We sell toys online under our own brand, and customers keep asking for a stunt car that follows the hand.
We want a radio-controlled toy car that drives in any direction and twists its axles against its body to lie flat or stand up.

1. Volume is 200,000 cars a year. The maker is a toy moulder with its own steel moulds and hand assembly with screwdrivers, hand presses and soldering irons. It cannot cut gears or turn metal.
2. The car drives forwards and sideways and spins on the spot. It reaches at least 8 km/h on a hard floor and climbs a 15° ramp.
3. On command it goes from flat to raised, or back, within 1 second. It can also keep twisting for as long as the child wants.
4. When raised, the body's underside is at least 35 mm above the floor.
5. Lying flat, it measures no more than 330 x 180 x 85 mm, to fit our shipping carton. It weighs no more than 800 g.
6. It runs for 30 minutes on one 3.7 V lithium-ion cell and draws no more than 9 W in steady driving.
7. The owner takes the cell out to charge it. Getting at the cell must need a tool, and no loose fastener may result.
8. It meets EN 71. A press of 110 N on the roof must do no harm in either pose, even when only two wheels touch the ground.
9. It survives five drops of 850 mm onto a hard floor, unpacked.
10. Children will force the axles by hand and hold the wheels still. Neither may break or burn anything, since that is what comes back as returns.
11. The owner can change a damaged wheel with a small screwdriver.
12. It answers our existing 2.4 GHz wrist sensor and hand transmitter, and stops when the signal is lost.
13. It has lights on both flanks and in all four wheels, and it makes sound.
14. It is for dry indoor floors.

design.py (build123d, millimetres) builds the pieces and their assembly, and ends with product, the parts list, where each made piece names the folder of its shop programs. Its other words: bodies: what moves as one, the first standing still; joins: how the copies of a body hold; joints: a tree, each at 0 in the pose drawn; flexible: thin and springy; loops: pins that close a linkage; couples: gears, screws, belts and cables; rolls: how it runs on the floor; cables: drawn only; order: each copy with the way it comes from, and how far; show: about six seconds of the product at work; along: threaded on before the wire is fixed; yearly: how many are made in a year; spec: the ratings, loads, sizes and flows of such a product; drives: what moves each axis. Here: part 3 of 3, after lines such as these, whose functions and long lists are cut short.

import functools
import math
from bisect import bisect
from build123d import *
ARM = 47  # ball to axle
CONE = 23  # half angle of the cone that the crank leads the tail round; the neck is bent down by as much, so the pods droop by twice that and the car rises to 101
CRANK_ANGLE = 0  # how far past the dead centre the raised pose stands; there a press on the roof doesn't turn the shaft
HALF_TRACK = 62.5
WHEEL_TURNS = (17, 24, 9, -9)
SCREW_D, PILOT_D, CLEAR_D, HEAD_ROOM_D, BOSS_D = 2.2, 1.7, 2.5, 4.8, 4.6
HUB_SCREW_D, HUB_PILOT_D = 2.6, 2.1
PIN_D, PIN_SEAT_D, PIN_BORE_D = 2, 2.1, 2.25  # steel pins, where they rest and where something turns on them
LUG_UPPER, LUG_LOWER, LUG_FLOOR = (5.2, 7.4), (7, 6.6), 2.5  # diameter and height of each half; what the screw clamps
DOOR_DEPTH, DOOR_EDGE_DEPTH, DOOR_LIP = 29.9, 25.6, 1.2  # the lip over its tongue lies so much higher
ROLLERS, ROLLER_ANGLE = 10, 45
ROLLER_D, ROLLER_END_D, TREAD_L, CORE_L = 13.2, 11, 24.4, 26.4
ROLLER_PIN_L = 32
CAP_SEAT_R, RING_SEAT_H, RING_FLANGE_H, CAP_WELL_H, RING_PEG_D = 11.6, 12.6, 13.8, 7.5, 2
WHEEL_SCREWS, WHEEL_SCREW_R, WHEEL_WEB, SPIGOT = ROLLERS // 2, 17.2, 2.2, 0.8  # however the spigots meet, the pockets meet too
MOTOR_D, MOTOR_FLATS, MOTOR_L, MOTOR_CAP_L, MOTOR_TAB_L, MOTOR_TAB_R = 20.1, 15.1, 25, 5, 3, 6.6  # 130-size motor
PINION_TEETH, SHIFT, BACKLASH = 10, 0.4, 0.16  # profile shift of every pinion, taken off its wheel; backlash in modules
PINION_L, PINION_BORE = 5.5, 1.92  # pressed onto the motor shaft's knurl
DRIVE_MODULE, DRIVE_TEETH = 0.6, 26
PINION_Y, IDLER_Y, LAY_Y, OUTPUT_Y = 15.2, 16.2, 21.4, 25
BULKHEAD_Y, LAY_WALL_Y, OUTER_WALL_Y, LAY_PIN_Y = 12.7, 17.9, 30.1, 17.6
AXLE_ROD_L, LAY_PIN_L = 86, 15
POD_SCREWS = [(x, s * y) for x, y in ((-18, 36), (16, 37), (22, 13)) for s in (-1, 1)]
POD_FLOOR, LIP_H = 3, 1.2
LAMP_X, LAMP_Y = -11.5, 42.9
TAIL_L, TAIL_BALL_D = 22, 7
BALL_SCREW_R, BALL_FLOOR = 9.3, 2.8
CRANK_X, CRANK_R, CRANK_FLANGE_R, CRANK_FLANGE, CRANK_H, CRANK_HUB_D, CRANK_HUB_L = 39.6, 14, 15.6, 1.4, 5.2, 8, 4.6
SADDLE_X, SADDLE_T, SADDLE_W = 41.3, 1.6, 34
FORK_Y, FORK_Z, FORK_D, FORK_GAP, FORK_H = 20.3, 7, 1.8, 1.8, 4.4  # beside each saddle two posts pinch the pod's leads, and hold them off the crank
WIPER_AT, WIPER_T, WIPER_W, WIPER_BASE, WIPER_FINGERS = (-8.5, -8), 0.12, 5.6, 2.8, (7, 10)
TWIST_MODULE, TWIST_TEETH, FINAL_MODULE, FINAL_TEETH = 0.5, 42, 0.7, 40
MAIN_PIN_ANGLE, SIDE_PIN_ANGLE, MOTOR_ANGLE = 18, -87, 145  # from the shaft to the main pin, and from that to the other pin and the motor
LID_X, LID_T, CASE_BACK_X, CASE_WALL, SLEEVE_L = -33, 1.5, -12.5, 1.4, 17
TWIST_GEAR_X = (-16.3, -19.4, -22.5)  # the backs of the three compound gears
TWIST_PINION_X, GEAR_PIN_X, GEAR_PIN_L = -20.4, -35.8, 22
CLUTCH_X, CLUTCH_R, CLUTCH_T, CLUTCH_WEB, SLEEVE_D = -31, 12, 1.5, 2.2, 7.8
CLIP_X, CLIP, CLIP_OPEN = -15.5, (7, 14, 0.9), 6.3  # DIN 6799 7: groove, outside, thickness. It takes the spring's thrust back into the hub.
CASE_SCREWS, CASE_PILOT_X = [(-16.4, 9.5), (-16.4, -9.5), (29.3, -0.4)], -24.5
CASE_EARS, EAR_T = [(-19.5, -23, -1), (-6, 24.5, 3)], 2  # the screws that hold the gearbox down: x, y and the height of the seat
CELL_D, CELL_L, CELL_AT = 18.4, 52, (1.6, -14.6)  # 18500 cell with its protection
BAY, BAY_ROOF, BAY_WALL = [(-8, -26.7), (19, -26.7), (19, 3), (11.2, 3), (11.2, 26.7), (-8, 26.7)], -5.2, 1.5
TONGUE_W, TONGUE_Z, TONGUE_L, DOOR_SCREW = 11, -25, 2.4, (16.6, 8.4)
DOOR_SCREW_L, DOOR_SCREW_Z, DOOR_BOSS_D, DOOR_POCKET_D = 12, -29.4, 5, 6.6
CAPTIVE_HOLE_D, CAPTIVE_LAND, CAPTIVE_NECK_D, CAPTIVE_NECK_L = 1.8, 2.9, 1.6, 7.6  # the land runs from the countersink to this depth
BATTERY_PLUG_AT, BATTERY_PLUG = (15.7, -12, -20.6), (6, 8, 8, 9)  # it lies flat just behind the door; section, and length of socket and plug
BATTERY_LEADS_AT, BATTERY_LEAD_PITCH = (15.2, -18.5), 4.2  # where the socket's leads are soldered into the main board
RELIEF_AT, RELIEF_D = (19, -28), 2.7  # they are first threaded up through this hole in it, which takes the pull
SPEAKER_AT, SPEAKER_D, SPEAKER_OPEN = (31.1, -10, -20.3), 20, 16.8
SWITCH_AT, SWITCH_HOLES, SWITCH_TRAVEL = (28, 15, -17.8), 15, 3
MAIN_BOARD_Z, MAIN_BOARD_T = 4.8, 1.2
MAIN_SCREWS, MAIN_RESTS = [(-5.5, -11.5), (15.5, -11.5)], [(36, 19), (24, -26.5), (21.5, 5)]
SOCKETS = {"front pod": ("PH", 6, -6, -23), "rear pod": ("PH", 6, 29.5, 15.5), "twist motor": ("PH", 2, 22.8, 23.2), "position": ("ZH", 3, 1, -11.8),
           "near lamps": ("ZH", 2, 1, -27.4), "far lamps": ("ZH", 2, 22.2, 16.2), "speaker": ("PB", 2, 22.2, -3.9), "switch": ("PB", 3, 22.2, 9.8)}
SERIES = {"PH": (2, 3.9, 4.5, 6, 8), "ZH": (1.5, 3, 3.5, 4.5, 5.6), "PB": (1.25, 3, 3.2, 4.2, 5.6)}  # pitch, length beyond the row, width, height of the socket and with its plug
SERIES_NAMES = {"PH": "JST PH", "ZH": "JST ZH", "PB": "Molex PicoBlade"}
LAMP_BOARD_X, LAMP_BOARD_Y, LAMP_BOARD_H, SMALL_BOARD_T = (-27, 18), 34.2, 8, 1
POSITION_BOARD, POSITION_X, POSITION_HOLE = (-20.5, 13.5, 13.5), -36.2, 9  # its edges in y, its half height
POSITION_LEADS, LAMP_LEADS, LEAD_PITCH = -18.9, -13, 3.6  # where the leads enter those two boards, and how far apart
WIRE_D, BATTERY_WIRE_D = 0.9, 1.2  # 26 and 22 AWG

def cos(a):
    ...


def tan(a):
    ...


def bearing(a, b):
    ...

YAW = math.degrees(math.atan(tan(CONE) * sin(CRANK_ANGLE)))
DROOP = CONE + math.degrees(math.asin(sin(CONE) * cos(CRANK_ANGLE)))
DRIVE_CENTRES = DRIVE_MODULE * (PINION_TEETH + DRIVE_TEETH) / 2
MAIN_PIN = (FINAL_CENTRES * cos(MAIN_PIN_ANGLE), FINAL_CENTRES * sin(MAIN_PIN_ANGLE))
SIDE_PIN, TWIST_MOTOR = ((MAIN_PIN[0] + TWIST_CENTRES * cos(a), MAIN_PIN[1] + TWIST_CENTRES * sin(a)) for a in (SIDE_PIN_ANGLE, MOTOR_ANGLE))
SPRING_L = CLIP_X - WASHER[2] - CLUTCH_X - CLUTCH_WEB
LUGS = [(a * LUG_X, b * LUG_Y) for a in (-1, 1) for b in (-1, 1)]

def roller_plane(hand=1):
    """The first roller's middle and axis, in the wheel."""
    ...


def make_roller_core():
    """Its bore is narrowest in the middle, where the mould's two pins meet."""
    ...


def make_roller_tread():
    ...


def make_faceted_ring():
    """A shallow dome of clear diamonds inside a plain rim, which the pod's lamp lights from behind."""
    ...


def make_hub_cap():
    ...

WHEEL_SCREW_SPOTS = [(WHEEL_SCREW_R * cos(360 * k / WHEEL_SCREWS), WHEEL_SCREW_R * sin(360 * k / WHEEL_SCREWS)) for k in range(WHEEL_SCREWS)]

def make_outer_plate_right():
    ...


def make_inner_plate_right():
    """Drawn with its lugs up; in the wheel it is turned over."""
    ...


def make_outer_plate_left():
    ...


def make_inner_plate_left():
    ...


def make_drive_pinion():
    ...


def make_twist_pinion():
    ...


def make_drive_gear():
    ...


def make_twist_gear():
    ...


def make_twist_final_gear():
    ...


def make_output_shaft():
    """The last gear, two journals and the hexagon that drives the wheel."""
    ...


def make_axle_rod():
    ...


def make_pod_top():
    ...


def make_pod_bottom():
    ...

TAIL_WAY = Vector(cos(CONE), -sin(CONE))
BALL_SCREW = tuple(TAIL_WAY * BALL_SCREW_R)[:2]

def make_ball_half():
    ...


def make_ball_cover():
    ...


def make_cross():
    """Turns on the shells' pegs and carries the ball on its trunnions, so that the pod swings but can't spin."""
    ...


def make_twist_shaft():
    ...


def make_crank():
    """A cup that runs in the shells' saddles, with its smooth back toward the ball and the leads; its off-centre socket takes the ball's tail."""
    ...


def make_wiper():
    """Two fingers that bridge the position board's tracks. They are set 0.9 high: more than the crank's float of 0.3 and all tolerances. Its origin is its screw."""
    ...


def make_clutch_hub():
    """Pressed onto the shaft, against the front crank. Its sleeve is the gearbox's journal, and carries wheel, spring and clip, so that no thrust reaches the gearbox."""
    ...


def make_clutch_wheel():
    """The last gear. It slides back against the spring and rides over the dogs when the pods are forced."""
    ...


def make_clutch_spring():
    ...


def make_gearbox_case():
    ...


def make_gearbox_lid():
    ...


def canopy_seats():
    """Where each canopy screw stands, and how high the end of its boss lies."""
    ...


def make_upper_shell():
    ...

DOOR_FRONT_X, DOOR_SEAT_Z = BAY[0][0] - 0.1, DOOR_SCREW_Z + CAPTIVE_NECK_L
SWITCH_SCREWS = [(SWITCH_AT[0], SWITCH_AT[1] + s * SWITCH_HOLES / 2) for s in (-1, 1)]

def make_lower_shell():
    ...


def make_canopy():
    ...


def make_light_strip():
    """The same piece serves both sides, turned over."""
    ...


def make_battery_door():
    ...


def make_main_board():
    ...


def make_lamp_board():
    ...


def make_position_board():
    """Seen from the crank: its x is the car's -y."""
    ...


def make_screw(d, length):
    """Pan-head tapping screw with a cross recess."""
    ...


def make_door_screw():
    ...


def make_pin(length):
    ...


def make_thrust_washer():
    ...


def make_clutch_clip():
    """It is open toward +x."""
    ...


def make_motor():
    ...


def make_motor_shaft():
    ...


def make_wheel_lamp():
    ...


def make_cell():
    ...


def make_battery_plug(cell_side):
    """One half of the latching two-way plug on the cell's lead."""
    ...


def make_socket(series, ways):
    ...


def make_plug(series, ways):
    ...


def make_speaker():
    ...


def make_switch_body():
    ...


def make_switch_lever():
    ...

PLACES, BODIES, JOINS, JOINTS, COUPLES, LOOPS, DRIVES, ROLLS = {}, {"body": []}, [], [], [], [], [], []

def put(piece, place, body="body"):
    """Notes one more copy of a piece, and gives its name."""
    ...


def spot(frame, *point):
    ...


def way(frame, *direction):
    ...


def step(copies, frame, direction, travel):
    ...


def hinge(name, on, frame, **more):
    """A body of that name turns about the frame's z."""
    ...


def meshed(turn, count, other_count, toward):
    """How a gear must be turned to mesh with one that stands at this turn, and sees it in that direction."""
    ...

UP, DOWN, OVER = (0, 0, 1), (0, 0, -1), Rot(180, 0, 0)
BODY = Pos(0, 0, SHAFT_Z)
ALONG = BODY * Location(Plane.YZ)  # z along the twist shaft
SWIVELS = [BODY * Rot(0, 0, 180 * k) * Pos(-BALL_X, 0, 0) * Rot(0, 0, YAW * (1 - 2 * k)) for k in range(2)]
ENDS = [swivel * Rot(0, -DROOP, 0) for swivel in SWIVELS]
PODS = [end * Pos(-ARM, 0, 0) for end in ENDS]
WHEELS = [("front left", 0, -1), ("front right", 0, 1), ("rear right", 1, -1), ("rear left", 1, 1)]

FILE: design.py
def lay_wheel(name, frame, hand):
    """Rollers on their pins, shut in between two plates. Gives the steps that build it, and those that mount it."""
    kind = "right" if hand > 0 else "left"
    inner, outer = put(f"Inner plate {kind}", frame * OVER, name), put(f"Outer plate {kind}", frame, name)
    steps, rollers, treads = [], [], []
    for k in range(ROLLERS):
        place, roller = frame * Rot(0, 0, 360 * k / ROLLERS) * Location(roller_plane(hand)), f"{name} roller {k + 1}"
        core, tread, pin = put("Roller core", place, roller), put("Roller tread", place, roller), put("Roller pin", place * Pos(0, 0, -ROLLER_PIN_L / 2), name)
        hinge(roller, name, place)
        JOINS.append([tread, core, "overmould"])
        steps.append({"group": roller, "steps": [{"put": [core]}, step(tread, place, UP, CORE_L), step(pin, place, UP, ROLLER_PIN_L)]})
        rollers.append("@" + roller)
        treads.append(tread)
    screws = [put("Screw M", frame * Pos(x, y, -WHEEL_WEB) * OVER, name) for x, y in WHEEL_SCREW_SPOTS]
    steps.append({"group": name, "steps": [{"put": [inner]}, step(rollers, frame, UP, 35), step(outer, frame, UP, 25), step(screws, frame, DOWN, 25)]})
    ring, cap, screw = put("Faceted ring", frame, name), put("Hub cap", frame, name), put("Hub screw", frame * Pos(0, 0, CAP_WELL_H), name)
    ROLLS.append([name, *treads])
    return steps, [step("@" + name, frame, UP, 25), step(ring, frame, UP, 10), step(cap, frame, UP, 15), step(screw, frame, UP, 25)]


def lay_train(name, pod, side, turn):
    """Motor, pinion, two compound gears and the output shaft of one wheel. The side's z runs out along the axle."""
    c, ratio = DRIVE_CENTRES, -DRIVE_TEETH / PINION_TEETH
    lay_turn = meshed(turn, DRIVE_TEETH, PINION_TEETH, 180)
    idler_turn = meshed(lay_turn, DRIVE_TEETH, PINION_TEETH, 0)
    seat = side * Pos(c, 0, MOTOR_L / 2)
    train = {"shaft": put("Output shaft", side * Pos(0, 0, OUTPUT_Y) * Rot(0, 0, turn), name),
             "lay": put("Drive gear", side * Pos(-c, 0, LAY_Y) * Rot(0, 0, lay_turn), f"{name} lay gear"),
             "idler": put("Drive gear", side * Pos(0, 0, IDLER_Y) * Rot(0, 0, idler_turn), f"{name} idler"),
             "pinion": put("Drive pinion", side * Pos(c, 0, PINION_Y) * Rot(0, 0, meshed(idler_turn, DRIVE_TEETH, PINION_TEETH, 0)), f"{name} rotor"),
             "motor": put("Motor", seat * Rot(0, 0, 90), pod), "rotor": put("Motor shaft", seat, f"{name} rotor"),
             "pin": put("Lay pin", side * Pos(-c, 0, LAY_PIN_Y), pod)}
    for body, x, z in ((name, 0, HALF_TRACK), (f"{name} lay gear", -c, LAY_Y), (f"{name} idler", 0, IDLER_Y), (f"{name} rotor", c, MOTOR_L / 2)):
        hinge(body, pod, side * Pos(x, 0, z))
    for follows, drive, a, b in ((f"{name} lay gear", name, "lay", "shaft"), (f"{name} idler", f"{name} lay gear", "idler", "lay"), (f"{name} rotor", f"{name} idler", "pinion", "idler")):
        COUPLES.append({"follows": follows, "drive": drive, "ratio": ratio, "between": [train[a], train[b]]})
    JOINS.append([train["pinion"], train["rotor"], "press"])
    DRIVES.append({"joint": name, "by": [train["motor"], train["rotor"]], **output(-ratio ** 3, 3)})
    return train


# FA-130RA-18100 on 3.7 V: 1.43 ohm, 1.8 mN m an ampere. Its bridge limits it to 1.33 A, of which its own friction takes 0.15.
MOTOR_RPM, MOTOR_RATED, MOTOR_STALL, STAGE_EFFICIENCY = 15000, 0.0007, 0.0021, 0.92  # N m


def output(ratio, stages):
    efficiency = STAGE_EFFICIENCY ** stages
    return {"rated": round(MOTOR_RATED * ratio * efficiency, 4), "peak": round(MOTOR_STALL * ratio * efficiency, 3), "speed": round(6 * MOTOR_RPM / ratio)}


def lay_end(k):
    """One pod with its neck and wheels. Gives the steps that build it, and those that mount its wheels."""
    end, frame = ("front", "rear")[k], PODS[k]
    pod, swivel, seam = f"{end} pitch", f"{end} yaw", ENDS[k] * Rot(90, 0, 0)
    hinge(swivel, "body", SWIVELS[k], range=[-CONE - YAW * (1 - 2 * k), CONE - YAW * (1 - 2 * k)])
    hinge(pod, swivel, ENDS[k] * Rot(-90, 0, 0), range=[DROOP - 2 * CONE, DROOP])
    LOOPS.append({"between": ["twist", pod], "at": spot(seam, *(TAIL_WAY * TAIL_L)), "axis": way(seam, *TAIL_WAY)})
    half, cover, cross = put("Ball half", seam, pod), put("Ball cover", seam, pod), put("Cross", SWIVELS[k], swivel)
    ball_screw = put("Screw M", seam * Pos(*BALL_SCREW, -BALL_FLOOR) * OVER, pod)
    steps = [{"group": f"{end} ball", "steps": [{"put": [half]}, step(cross, seam, DOWN, 20), step(cover, seam, DOWN, 20), step(ball_screw, seam, DOWN, 20)]}]
    bottom, top, axle = put("Pod bottom", frame, pod), put("Pod top", frame, pod), put("Axle rod", frame * Rot(90, 0, 0), pod)
    on_axle, into_mesh, lamps, mounting = [{"put": [axle]}], [], [], []
    for (name, _, s), lean in zip(WHEELS[2 * k:2 * k + 2], WHEEL_TURNS[2 * k:]):
        side = frame * Rot(0, 0, 90 - 90 * s) * Rot(-90, 0, 0)
        turn = -90 + s * (DROOP + lean * (1 - 2 * k))
        train = lay_train(name, pod, side, turn)
        built, mounted = lay_wheel(name, side * Pos(0, 0, HALF_TRACK) * Rot(0, 0, turn), -s)
        steps += [*built, {"group": f"{name} motor", "steps": [{"put": [train["motor"], train["rotor"]]}, step(train["pinion"], side, UP, 8)]},
                  {"group": f"{name} lay shaft", "steps": [{"put": [train["pin"]]}, step(train["lay"], side, UP, 15)]}]
        on_axle += [step(train["idler"], side, UP, 30), step(train["shaft"], side, UP, 20)]
        into_mesh += [step(f"@{name} lay shaft", frame, UP, 25), step(f"@{name} motor", frame, UP, 25)]
        lamps.append(put("Wheel lamp", side * Pos(s * LAMP_X, 0, LAMP_Y), pod))
        mounting += mounted
    screws = [put("Screw M", frame * Pos(x, y, -POD_FLOOR) * OVER, pod) for x, y in POD_SCREWS]
    steps += [{"group": f"{end} axle", "steps": on_axle},  # it goes in last; its gears are free, and roll into mesh on the way down
              {"group": f"{end} pod", "steps": [{"put": [bottom]}, *into_mesh, step(f"@{end} axle", frame, UP, 30), step(lamps, frame, UP, 10), step(f"@{end} ball", frame, UP, 20), step(top, frame, UP, 25), step(screws, frame, DOWN, 30)]}]
    return steps, mounting

def lay_twist():
    """The gearbox on its shaft, with the position board and both cranks."""
    turn, ratio = 90 - CRANK_ANGLE, -TWIST_TEETH / PINION_TEETH
    shaft, clutch = ALONG * Rot(0, 0, turn), ALONG * Rot(0, 0, turn) * Pos(0, 0, CLUTCH_X)
    hinge("twist", "body", ALONG * Pos(0, 0, CLUTCH_X))
    case, lid, bar = put("Gearbox case", ALONG), put("Gearbox lid", ALONG), put("Twist shaft", shaft, "twist")
    # The clutch slips at about 0.3 N m (14 N on ramps of 35 degrees, with the friction of the tooth load): three times what lifting the car takes, and short of the motor's 0.45.
    hub, wheel = put("Clutch hub", clutch, "twist"), put("Clutch wheel", clutch, "twist")
    spring, washer = put("Clutch spring", clutch * Pos(0, 0, CLUTCH_WEB), "twist"), put("Thrust washer", clutch * Pos(0, 0, CLUTCH_WEB + SPRING_L), "twist")
    clip = put("Clutch clip", ALONG * Rot(0, 0, MAIN_PIN_ANGLE) * Pos(0, 0, CLIP_X), "twist")  # its open side lets it pass the gears on the main pin
    front, rear = shaft * OVER * Pos(0, 0, CRANK_X), shaft * Pos(0, 0, CRANK_X)
    cranks = put("Crank", front, "twist"), put("Crank", rear, "twist")
    wiper_seat = front * Pos(*WIPER_AT, 0) * Rot(0, 180, 0)
    wiper, wiper_screw = put("Wiper", wiper_seat, "twist"), put("Screw XS", wiper_seat * Pos(0, 0, WIPER_T), "twist")
    gears, before, at, count, drive = [], wheel, (0, 0), FINAL_TEETH, "twist"
    stages = (("twist gear 3", "Twist final gear", MAIN_PIN, TWIST_GEAR_X[2]), ("twist gear 2", "Twist gear", SIDE_PIN, TWIST_GEAR_X[1]), ("twist gear 1", "Twist gear", MAIN_PIN, TWIST_GEAR_X[0]),
              ("twist rotor", "Twist pinion", TWIST_MOTOR, TWIST_PINION_X + PINION_L))
    for body, piece, centre, x in stages:
        turn = meshed(turn, count, PINION_TEETH, bearing(at, centre))
        gears.append(put(piece, ALONG * Pos(*centre, x) * Rot(0, 0, turn) * OVER, body))
        hinge(body, "body", ALONG * Pos(*centre, x - 1))
        COUPLES.append({"follows": body, "drive": drive, "ratio": -count / PINION_TEETH, "between": [gears[-1], before]})
        before, at, count, drive = gears[-1], centre, TWIST_TEETH, body
    seat = ALONG * Pos(*TWIST_MOTOR, CASE_BACK_X) * OVER
    motor, rotor = put("Motor", seat), put("Motor shaft", seat, "twist rotor")
    JOINS.extend([[gears[3], rotor, "press"], [motor, case, "press"], *([piece, bar, "press"] for piece in (hub, *cranks))])
    DRIVES.append({"joint": "twist", "by": [motor, rotor], **output(-ratio ** 3 * FINAL_TEETH / PINION_TEETH, 4), "peak": 0.3})  # the clutch slips at its peak
    pins = [put("Gear pin", ALONG * Pos(*pin, GEAR_PIN_X)) for pin in (MAIN_PIN, SIDE_PIN)]
    board = put("Position board", ALONG * Pos(0, 0, POSITION_X) * Rot(0, 180, 0))
    screws = [put("Screw L", ALONG * Pos(x, y, POSITION_X - SMALL_BOARD_T) * OVER) for x, y in CASE_SCREWS]
    ahead = lambda copies, travel=30: step(copies, ALONG, DOWN, travel)
    return [{"group": "twist motor", "steps": [{"put": [motor, rotor]}, ahead(gears[3], 8)]},
            {"group": "front crank", "steps": [{"put": [cranks[0]]}, step(wiper, ALONG, UP, 8), step(wiper_screw, ALONG, UP, 10)]},
            {"group": "rear crank", "steps": [{"put": [cranks[1]]}, ahead(bar, 12)]},
            {"group": "clutch", "steps": [{"put": [hub]}, *(step(piece, ALONG, UP, 22) for piece in (wheel, spring, washer)), step(clip, ALONG * Rot(0, 0, MAIN_PIN_ANGLE), (-1, 0, 0), 12)]},
            {"group": "twist drive", "steps": [{"put": [case]}, step("@twist motor", ALONG, UP, 30), ahead(pins), ahead(gears[2]), ahead(gears[1]), ahead(gears[0]), ahead("@clutch"),
                                               ahead(lid), ahead(board), ahead(screws), step("@rear crank", ALONG, UP, 70), ahead("@front crank")]}]


SWITCH = BODY * Pos(*SWITCH_AT) * Rot(0, 0, 90)
SPEAKER = BODY * Pos(*SPEAKER_AT) * Rot(0, 0, 90) * Rot(0, 180, 0) * Rot(0, 0, 180)
MAIN = BODY * Pos(0, 0, MAIN_BOARD_Z)
LAMP_BOARDS = [BODY * Pos(sum(LAMP_BOARD_X) / 2, s * LAMP_BOARD_Y, 0) * Rot(0, 0, 90 + 90 * s) * Rot(90, 0, 0) for s in (-1, 1)]


def lay_car():
    lower = put("Lower shell", BODY)
    steps = lay_twist()
    (front, front_wheels), (rear, rear_wheels) = lay_end(0), lay_end(1)
    drop = lambda copies, travel=40: step(copies, BODY, UP, travel)
    lift = lambda copies, travel=30: step(copies, BODY, DOWN, travel)
    speaker, switch, lever = put("Speaker", SPEAKER), put("Switch body", SWITCH), put("Switch lever", SWITCH, "switch")
    JOINS.append([speaker, lower, "glue"])
    JOINTS.append({"name": "switch", "type": "slide", "on": "body", "moves": "switch", "at": spot(SWITCH, 0, 0, 0), "axis": way(SWITCH, 1, 0, 0), "range": [0, SWITCH_TRAVEL], "holds_by": [lever, switch]})
    switch_screws = [put("Screw XS", BODY * Pos(x, y, SWITCH_AT[2] + 0.4)) for x, y in SWITCH_SCREWS]
    ear_screws = [put("Screw M", BODY * Pos(x, y, z + EAR_T)) for x, y, z in CASE_EARS]
    board, sockets, plugs = put("Main board", MAIN), [], []
    for series, ways, x, y in SOCKETS.values():
        place = MAIN * Pos(x, y, MAIN_BOARD_T) * Rot(0, 0, 90)
        sockets.append(put(f"Socket {series}{ways}", place))
        plugs.append(put(f"Plug {series}{ways}", place))
        JOINS.append([sockets[-1], board, "solder"])
    board_screws = [put("Screw M", MAIN * Pos(x, y, MAIN_BOARD_T)) for x, y in MAIN_SCREWS]
    lamp_boards, strips = [put("Lamp board", place) for place in LAMP_BOARDS], [put("Light strip", BODY * Rot(a, 0, 0)) for a in (0, 180)]
    upper, canopy = put("Upper shell", BODY), put("Canopy", BODY)
    canopy_screws = [put("Screw S", BODY * Pos(x, y, z - 1.5) * OVER) for x, y, z in canopy_seats()]
    lug_screws = [put("Screw M", BODY * Pos(x, y, -LUG_FLOOR) * OVER) for x, y in LUGS]
    plug_seat = BODY * Pos(*BATTERY_PLUG_AT) * Rot(-90, 0, 0)
    cell, battery_socket, battery_plug = put("Cell", BODY * Pos(CELL_AT[0], 0, CELL_AT[1]) * Rot(90, 0, 0)), put("Battery socket", plug_seat), put("Battery plug", plug_seat)
    door, door_screw = put("Battery door", BODY), put("Door screw", BODY * Pos(*DOOR_SCREW, DOOR_SCREW_Z) * OVER)
    swing = {"at": spot(BODY, DOOR_FRONT_X, 0, DOOR_LIP + 0.2 - DOOR_DEPTH), "axis": [0, 1, 0], "angle": 18}
    # The twist drive and both pods are laid belly up in a nest on the bench, and the lower shell is lowered onto them. Leads are soldered and laid before each shell closes.
    return [*steps, *front, *rear,
            {"group": "belly", "steps": [{"put": [lower]}, drop(speaker), drop([switch, lever]), drop(switch_screws)]},
            {"group": "main board", "steps": [{"put": [board]}, drop(sockets, 10)]},
            {"group": "roof", "steps": [{"put": [upper]}, drop(canopy, 20), lift(canopy_screws)]},
            {"put": ["@twist drive"]}, step("@front pod", ALONG, DOWN, 15), step("@rear pod", ALONG, UP, 15), lift("@belly", 70), drop(ear_screws), drop("@main board"), drop(board_screws), drop(plugs, 20),
            drop(lamp_boards, 20), drop(strips, 20), drop("@roof"), lift(lug_screws), *front_wheels, *rear_wheels,
            lift([battery_socket, battery_plug]), lift(cell), {"put": [door], "turn": swing, "path": [[TONGUE_L, 0, 0], [0, 0, -20]]}, lift(door_screw, 15)]


ORDER = lay_car()


# ---- Leads. A way is a list of corners, each (body, point).
RED, GROUND, BLUE, YELLOW, WHITE, GREEN = (f"{colour} plastic" for colour in ("red", "black", "blue", "yellow", "white", "green"))


def corners(body, frame, *points):
    return [(body, (frame * Pos(*point)).position) for point in points]


def rounded(route, d):
    """Points and directions along a way whose corners are bent to 3.2 diameters."""
    ways = [(b - a).normalized() for (_, a), (_, b) in zip(route, route[1:])]
    through = [(*route[0], ways[0])]
    for (body, corner), before, after in zip(route[1:], ways, ways[1:]):
        half, radius = before.get_angle(after) / 2, 3.2 * d
        middle = [(body, corner + (after - before).normalized() * radius * (1 / cos(half) - 1), (before + after).normalized())] if half > 20 else []
        through += [(body, corner - before * radius * tan(half), before), *middle, (body, corner + after * radius * tan(half), after)]
    through.append((*route[-1], ways[-1]))
    kept = [this for this, following in zip(through, through[1:]) if (following[1] - this[1]).length > 0.6] + through[-1:]
    return [[body, [round(v, 2) for v in point], [round(v, 3) for v in direction]] for body, point, direction in kept]


def lead(finish, *routes, d=WIRE_D):
    """One wire. Between two routes it hangs free."""
    return {"d": d, "finish": finish, "through": [point for route in routes for point in rounded(route, d)]}


def beside(route, side, u, v):
    """The way of the wire that lies u to the side and v above the middle of a bundle."""
    ways = [(b - a).normalized() for (_, a), (_, b) in zip(route, route[1:])]
    side = (side - ways[0] * side.dot(ways[0])).normalized()
    off, wire = side * u + ways[0].cross(side) * v, []
    for (body, point), before, after in zip(route, ways[:1] + ways, ways + ways[-1:]):
        mitre = (before + after).normalized()
        wire.append((body, point + off - before * (off.dot(mitre) / before.dot(mitre))))
        off -= mitre * (2 * off.dot(mitre))
    return wire


def plug_pins(name):
    """Where the wires leave a plug, from -y to +y."""
    series, ways, x, y = SOCKETS[name]
    return [(x, y + SERIES[series][0] * (k - (ways - 1) / 2), MAIN_BOARD_Z + MAIN_BOARD_T + SERIES[series][-1]) for k in range(ways)]


def in_body(*points):
    return corners("body", BODY, *points)


def harness(k):
    """Six wires from a pod's motors and lamps, through neck and ball, a free loop and the shell's fork, to the main board; two more link the lamps."""
    pod, half, tab, lamp_y = ("front pitch", "rear pitch")[k], BODY * Rot(0, 0, 180 * k), MOTOR_L / 2 + MOTOR_TAB_L - 0.6, LAMP_Y - 2.5
    in_pod = lambda *points: corners(pod, PODS[k], *points)
    bundle = in_pod((13, 0, 13), (20.4, 0, 8.5), (20.4, 0, 0), (ARM - 12, 0, 0), (ARM - 8, -4.4, 1.6), (ARM - 4, -6.2, 6.4), (ARM + 3.4, -6.2, 6.6), (ARM + 7.4, -6.3, 1.6), (ARM + 12.4, -6.4, 1.9))
    fork = -SADDLE_X - SADDLE_T / 2  # from the ball to here is 24 of wire, of which its swing needs 21; even taut, it clears the crank by 1
    loop = corners("body", half, (-52.6, -10.2, 11), (-51.4, -16.6, 4.6), (-46.4, -FORK_Y, FORK_Z), (fork + 2, -FORK_Y, FORK_Z), (fork + 5, -FORK_Y - 2.4, FORK_Z + 1.2))
    c, r, pins = DRIVE_CENTRES, MOTOR_TAB_R + 0.2, plug_pins(("front pod", "rear pod")[k])
    # Each wire, in the order of the pins: colour, place in the bundle, and its way from the terminal
    wires = [(RED, (-0.5, 1), [(c, -tab, r), (c, -tab, 13.5), (c - 2, -4, 15.6)]), (GROUND, (-0.5, 0), [(c + 1, -tab, -MOTOR_TAB_R), (c + 5.6, -tab, -MOTOR_TAB_R), (c + 5.6, -tab, 9.5), (c - 1, -6, 14)]),
             (BLUE, (-0.5, -1), [(-c, tab, r), (-c, tab, 12), (-2, 0, 12.4), (8, -0.5, 13)]), (YELLOW, (0.5, -1), [(-c - 1, tab, -MOTOR_TAB_R), (-c - 5.6, tab, -MOTOR_TAB_R), (-c - 5.6, tab, 10.2), (-2, 1.6, 13.6), (8, 0.5, 13)]),
             *((colour, (0.5, v), [(LAMP_X + x, lamp_y, 0.25), (LAMP_X + x, lamp_y, 6 + v), (-14.6, 31, 9 + v), (-14.2, 26, 11 + v), (-5, 20, 14.5 + v), (-3, 1.6, 15 + v), (8, 0.5, 15 + v)]) for colour, x, v in ((WHITE, -1.2, 0), (GREEN, 1.2, 1)))]
    leads = []
    for (colour, (u, v), start), (x, y, z) in zip(wires, pins[::1 - 2 * k]):
        plug = in_body((x + (-9, 7)[k], y, z + 3.4), (x, y, z + 3.4), (x, y, z))
        inner, outer = beside(bundle, Vector(way(PODS[k], 0, 1, 0)), u, v), beside(loop[::-1], Vector(way(half, 0, 1, 0)), u, -v)[::-1]
        leads.append(lead(colour, in_pod(*start) + inner, outer + plug))
    for colour, x, z in ((WHITE, -1.2, 3.6), (GREEN, 1.2, 4.7)):
        side = [(LAMP_X + x, lamp_y - 1.1, 0.25), (LAMP_X + x, lamp_y - 1.1, z), (-14.6, 32, z), (-21.5, 24, z)]
        leads.append(lead(colour, in_pod(*side, *((x, -y, z) for x, y, z in side[::-1]))))
    return leads


def body_leads():
    leads, pair = [], (RED, GROUND)
    rise = lambda pin, more=0: [pin, (*pin[:2], pin[2] + 3.2 + more)]
    for k, (colour, pin) in enumerate(zip(pair, plug_pins("twist motor"))):
        tab = (CASE_BACK_X + MOTOR_L + MOTOR_TAB_L - 0.4, TWIST_MOTOR[0] + MOTOR_TAB_R * (2 * k - 1), TWIST_MOTOR[1] + 1)
        leads.append(lead(colour, in_body(*rise(pin, 1 - k), (tab[0] + 4, tab[1], pin[2] + 4.2 - k), tab)))
    for k, (colour, pin) in enumerate(zip(pair, plug_pins("switch"))):
        (x, y, z), tag = SWITCH_AT, SWITCH_AT[1] + 3 * (k - 1)
        leads.append(lead(colour, in_body(*rise(pin), (16.3, pin[1], pin[2] + 3.2), (16.3, pin[1], -4), (x, tag, -6), (x, tag, z + 7.5))))
    for k, (colour, pin) in enumerate(zip(pair, plug_pins("speaker"))):
        (x, y, z), down = SPEAKER_AT, -4.5 + k
        leads.append(lead(colour, in_body(*rise(pin), (16.3, pin[1], pin[2] + 3.2), (16.3, down, -1.5), (x - 6.2, down - 1, -1.5), (x - 6.2, y + 2.4 * k - 1.2, z + 9), (x - 6.2, y + 2.4 * k - 1.2, z + 3.2))))
    for name, board, s in (("near lamps", LAMP_BOARDS[0], -1), ("far lamps", LAMP_BOARDS[1], 1)):
        for k, (colour, pin) in enumerate(zip(pair, plug_pins(name)[::-s])):
            x, y, _ = spot(board, LAMP_LEADS + LEAD_PITCH * (k - 0.5), 0, 0)
            over = [(pin[0] - 2.4 - k, -32.8 + 1.4 * k, pin[2] + 3.4 - k / 4)] if s < 0 else []
            leads.append(lead(colour, in_body(*rise(pin), *over, (x, y - s * 3.4, pin[2] + 1.5), (x, y - s * 3.4, 0), (x, y, 0))))
    for k, (colour, pin) in enumerate(zip((GREEN, WHITE, YELLOW), plug_pins("position")[::-1])):
        x, z = POSITION_X + 4.6 + 1.1 * k, LEAD_PITCH * (1 - k)
        leads.append(lead(colour, in_body(*rise(pin), (-24 + k, pin[1] - 2, pin[2] + 3.6), (x, -20.2, 13), (x, -20.2, z), (POSITION_X, POSITION_LEADS, z))))
    (x, y, z), top = BATTERY_PLUG_AT, MAIN_BOARD_Z + MAIN_BOARD_T
    near, far = y - BATTERY_PLUG[2], y + BATTERY_PLUG[3]
    for s, colour in zip((-1, 1), pair):
        u, pad, hole = x + 0.7 * s, (BATTERY_LEADS_AT[0], BATTERY_LEADS_AT[1] + s * BATTERY_LEAD_PITCH / 2), (RELIEF_AT[0] + 0.65 * s, RELIEF_AT[1])
        slack = [(u, near - 4.4, z), (u, near - 4.4, z + 7.4), (u, far, z + 6), (u, far, BAY_ROOF - 1.4), (u, near + 0.4, BAY_ROOF - 1.4)]  # 30 to spare, so that the pair comes right out of the bay
        leads.append(lead(colour, in_body((u, near, z), *slack, (u, near - 3.2, -1.6), (*hole, 0.6), (*hole, top + 4.6 + s / 2), (*pad, top + 4.6 + s / 2), (*pad, top)), d=BATTERY_WIRE_D))
        level = z + 8.6 + 0.7 * s
        leads.append(lead(colour, in_body((u, far, z), (u, far + 4.4, z), (u, far + 4.4, level), (CELL_AT[0] + CELL_D / 2 - 0.4, far + 4.4, level)), d=BATTERY_WIRE_D))
    return leads


CABLES = [*harness(0), *harness(1), *body_leads()]


def copies(name, piece):
    return [place * piece for place in PLACES[name]]


if __name__ == "__main__":
    assembly = Compound(children=[
        BODY * make_lower_shell(),  # Lower shell-1
        BODY * make_upper_shell(),  # Upper shell-1
        BODY * make_canopy(),  # Canopy-1
        BODY * make_battery_door(),  # Battery door-1
        *copies("Light strip", make_light_strip()),  # Light strip
        ALONG * make_gearbox_case(),  # Gearbox case-1
        ALONG * make_gearbox_lid(),  # Gearbox lid-1
        *copies("Twist pinion", make_twist_pinion()),  # Twist pinion
        *copies("Twist gear", make_twist_gear()),  # Twist gear
        *copies("Twist final gear", make_twist_final_gear()),  # Twist final gear
        *copies("Gear pin", make_pin(GEAR_PIN_L)),  # Gear pin
        *copies("Clutch wheel", make_clutch_wheel()),  # Clutch wheel
        *copies("Clutch hub", make_clutch_hub()),  # Clutch hub
        *copies("Clutch spring", make_clutch_spring()),  # Clutch spring
        *copies("Thrust washer", make_thrust_washer()),  # Thrust washer
        *copies("Clutch clip", make_clutch_clip()),  # Clutch clip
        *copies("Twist shaft", make_twist_shaft()),  # Twist shaft
        *copies("Crank", make_crank()),  # Crank
        *copies("Wiper", make_wiper()),  # Wiper
        *copies("Cross", make_cross()),  # Cross
        *copies("Ball half", make_ball_half()),  # Ball half
        *copies("Ball cover", make_ball_cover()),  # Ball cover
        *copies("Pod top", make_pod_top()),  # Pod top
        *copies("Pod bottom", make_pod_bottom()),  # Pod bottom
        *copies("Motor", make_motor()),  # Motor
        *copies("Motor shaft", make_motor_shaft()),  # Motor shaft
        *copies("Drive pinion", make_drive_pinion()),  # Drive pinion
        *copies("Drive gear", make_drive_gear()),  # Drive gear
        *copies("Lay pin", make_pin(LAY_PIN_L)),  # Lay pin
        *copies("Axle rod", make_axle_rod()),  # Axle rod
        *copies("Output shaft", make_output_shaft()),  # Output shaft
        *copies("Wheel lamp", make_wheel_lamp()),  # Wheel lamp
        *copies("Inner plate right", make_inner_plate_right()),  # Inner plate right
        *copies("Outer plate right", make_outer_plate_right()),  # Outer plate right
        *copies("Inner plate left", make_inner_plate_left()),  # Inner plate left
        *copies("Outer plate left", make_outer_plate_left()),  # Outer plate left
        *copies("Roller core", make_roller_core()),  # Roller core
        *copies("Roller tread", make_roller_tread()),  # Roller tread
        *copies("Roller pin", make_pin(ROLLER_PIN_L)),  # Roller pin
        *copies("Faceted ring", make_faceted_ring()),  # Faceted ring
        *copies("Hub cap", make_hub_cap()),  # Hub cap
        MAIN * make_main_board(),  # Main board-1
        *copies("Lamp board", make_lamp_board()),  # Lamp board
        *copies("Position board", make_position_board()),  # Position board
        *copies("Socket PH6", make_socket("PH", 6)),  # Socket PH6
        *copies("Plug PH6", make_plug("PH", 6)),  # Plug PH6
        *copies("Socket PH2", make_socket("PH", 2)),  # Socket PH2
        *copies("Plug PH2", make_plug("PH", 2)),  # Plug PH2
        *copies("Socket ZH3", make_socket("ZH", 3)),  # Socket ZH3
        *copies("Plug ZH3", make_plug("ZH", 3)),  # Plug ZH3
        *copies("Socket ZH2", make_socket("ZH", 2)),  # Socket ZH2
        *copies("Plug ZH2", make_plug("ZH", 2)),  # Plug ZH2
        *copies("Socket PB3", make_socket("PB", 3)),  # Socket PB3
        *copies("Plug PB3", make_plug("PB", 3)),  # Plug PB3
        *copies("Socket PB2", make_socket("PB", 2)),  # Socket PB2
        *copies("Plug PB2", make_plug("PB", 2)),  # Plug PB2
        *copies("Cell", make_cell()),  # Cell
        *copies("Battery socket", make_battery_plug(False)),  # Battery socket
        *copies("Battery plug", make_battery_plug(True)),  # Battery plug
        SPEAKER * make_speaker(),  # Speaker-1
        SWITCH * make_switch_body(),  # Switch body-1
        SWITCH * make_switch_lever(),  # Switch lever-1
        *copies("Screw XS", make_screw(SCREW_D, 5)),  # Screw XS
        *copies("Screw S", make_screw(SCREW_D, 6.5)),  # Screw S
        *copies("Screw M", make_screw(SCREW_D, 8)),  # Screw M
        *copies("Screw L", make_screw(SCREW_D, 9.5)),  # Screw L
        *copies("Hub screw", make_screw(HUB_SCREW_D, 12)),  # Hub screw
        *copies("Door screw", make_door_screw()),  # Door screw
    ])

GREY, BLACK, SMOKED, NATURAL = "#77797f plastic", "#141416 plastic", "#3b3a3e plastic", "#e9e7df plastic"
MADE = {"Upper shell": ("ABS", GREY), "Lower shell": ("ABS", GREY), "Battery door": ("ABS", GREY), "Canopy": ("ABS", "#232326 plastic"), "Light strip": ("PC", "#19191a plastic"),
        "Gearbox case": ("ABS", BLACK), "Gearbox lid": ("ABS", BLACK), "Twist pinion": ("acetal (POM)", NATURAL), "Twist gear": ("acetal (POM)", NATURAL), "Twist final gear": ("acetal (POM)", NATURAL),
        "Clutch wheel": ("PA6", NATURAL), "Clutch hub": ("acetal (POM)", NATURAL), "Clutch spring": ("spring steel", "steel"), "Twist shaft": ("steel C45", "zinc steel"), "Crank": ("acetal (POM)", BLACK),
        "Wiper": ("phosphor bronze", "phosphor bronze"), "Cross": ("acetal (POM)", BLACK), "Ball half": ("PA6", BLACK), "Ball cover": ("PA6", BLACK), "Pod top": ("ABS", BLACK), "Pod bottom": ("ABS", BLACK),
        "Drive pinion": ("acetal (POM)", NATURAL), "Drive gear": ("acetal (POM)", NATURAL), "Axle rod": ("stainless steel 304", "stainless steel"), "Output shaft": ("PA6", NATURAL),
        **{f"{plate} plate {hand}": ("PC", SMOKED) for plate in ("Inner", "Outer") for hand in ("right", "left")},
        "Roller core": ("PP", "white plastic"), "Roller tread": ("TPE", "#808080 rubber"), "Faceted ring": ("PC", "#c9cbd6 plastic"), "Hub cap": ("ABS", "#2a2a30 plastic"),
        "Main board": ("FR4", "green"), "Lamp board": ("FR4", "green"), "Position board": ("FR4", "green")}
MOTOR = {"bought": "small brushed DC motor FA-130RA-18100, 15000 rpm on 3.7 V, knurled 2 mm shaft, with 100 nF across its terminals", "material": "steel"}
SWITCH_UNIT, BATTERY_PAIR = "slide switch SS-12F15-G11 with flange, 3 mm travel, 0.5 A", "two-way latching battery plug and socket on flying leads, 8 A"

product = {
    "name": "Gesture-controlled twisting stunt car",
    "yearly": 200000,
    "pieces": {
        **{name: {"folder": name.lower().replace(" ", "_"), "material": material, "finish": finish, **({"flexible": True} if name == "Wiper" else {})} for name, (material, finish) in MADE.items()},
        "Motor": {**MOTOR, "finish": "zinc steel", "grams": 16.6},
        "Motor shaft": {**MOTOR, "finish": "steel", "grams": 0.27},
        **{name: {"bought": f"plain steel axle pin {PIN_D} x {length}, length within 0.2", "material": "steel", "finish": "steel", "grams": round(0.0246 * length, 2)}
           for name, length in (("Gear pin", GEAR_PIN_L), ("Lay pin", LAY_PIN_L), ("Roller pin", ROLLER_PIN_L))},
        "Thrust washer": {"bought": "shim washer 8 x 12 x 0.5", "material": "steel", "finish": "steel", "grams": 0.24},
        "Clutch clip": {"bought": f"DIN6799 {CLIP[0]}"},
        "Wheel lamp": {"bought": "LED 5", "finish": "clear"},
        "Cell": {"bought": "lithium-ion cell 18500, 3.7 V 1500 mAh 10 A, with protection board and thermistor, leads", "material": "steel", "finish": "blue plastic", "grams": 35},
        "Battery socket": {"bought": BATTERY_PAIR, "material": "PA6", "finish": "black plastic", "grams": 0.6},
        "Battery plug": {"bought": BATTERY_PAIR, "material": "PA6", "finish": "black plastic", "grams": 0.8},
        "Speaker": {"bought": "small loudspeaker 20 x 4, 8 ohm, 0.5 W", "material": "steel", "finish": "zinc steel", "grams": 2.5},
        "Switch body": {"bought": SWITCH_UNIT, "material": "steel", "finish": "zinc steel", "grams": 0.9},
        "Switch lever": {"bought": SWITCH_UNIT, "material": "acetal (POM)", "finish": "black plastic", "grams": 0.1},
        **{f"{half} {series}{ways}": {"bought": f"{SERIES_NAMES[series]} connector, {ways} way, socket and plug", "material": "PA6", "finish": "white plastic", "grams": round(0.06 * ways, 2)}
           for series, ways, *_ in SOCKETS.values() for half in ("Socket", "Plug")},
        **{f"Screw {size}": {"bought": f"TAPPING {SCREW_D}x{length}"} for size, length in (("XS", 5), ("S", 6.5), ("M", 8), ("L", 9.5))},
        "Hub screw": {"bought": f"TAPPING {HUB_SCREW_D}x12"},
        "Door screw": {"bought": f"captive countersunk tapping screw {SCREW_D}x{DOOR_SCREW_L} with a plain neck", "material": "steel", "finish": "zinc steel", "grams": 0.28,
                       "threads": [{"male": True, "d": SCREW_D, "pitch": -0.8, "from": [0, 0, -CAPTIVE_NECK_L], "to": [0, 0, -DOOR_SCREW_L]}]},
    },
    "bodies": BODIES,
    "joins": JOINS,
    "joints": JOINTS,
    "loops": LOOPS,
    "couples": COUPLES,
    "drives": DRIVES,
    "rolls": {"along": [-1, 0, 0], "wheels": ROLLS},
    # Rails: the cell's 3.7 V (10 A at most) comes through its latching plug and 22 AWG leads to the main board's 3 A resettable fuse and power transistor, and is then VM: 2.4 A in running,
    #   5.3 A at most when the four wheels start or reverse, which leaves 2.95 V behind the supply's 0.14 ohm. Under 3.5 V the controller ramps a start, so that the bridges keep their 2.7 V.
    #   A regulator makes 3.0 V, 20 mA, of it for the radio controller and the position board.
    # Wheel motors, 0.45 A each in running and limited to 1.33 A by a shunt each: the bridges of U2 (front) and U3 (rear), 1.5 A and 2 A peak, through pins 1 to 4 of each pod's 2 A plug and its 26 AWG harness.
    #   The controller reads each pod's shunts, and turns its motors off after a second at the limit.
    # Twist motor, limited the same and behind its clutch: bridge A of U4, by its own two-way plug. It is slowed before each pose and braked on the position board's pad, or turned off if none comes.
    #   Speaker, 0.45 A peak: bridge B of U4, by a two-way PicoBlade plug. Wheel lamps, 20 mA a pod: pins 5 and 6 of the harness. Side lamps, 30 mA a board: two-way ZH plugs.
    #   All lamps return through Q2. Position board: 3.0 V and two inputs of U1, by a three-way ZH plug. Slide switch: the gate of Q1, by a three-way PicoBlade plug with one way empty; it cuts VM, and so all drives.
    #   The motors have no brakes or encoders: the bridges short them, and stop them when the radio falls silent.
    "cables": CABLES,
    "order": ORDER,
    "show": [{"move": {"roll": 250}, "seconds": 1.5}, {"move": {"twist": 180 + CRANK_ANGLE}, "seconds": 1.5}, {"light": True, "seconds": 0.5}, {"move": {"twist": 720}, "seconds": 3, "steady": True}],
    "spec": {"grams": 620, "volts": 3.7, "watts": 9, "run_hours": 0.5, "loads": [{"on": "Canopy-1", "newtons": 110, "way": [0, 0, -1]}]},  # the compression that EN 71 asks of a toy
}
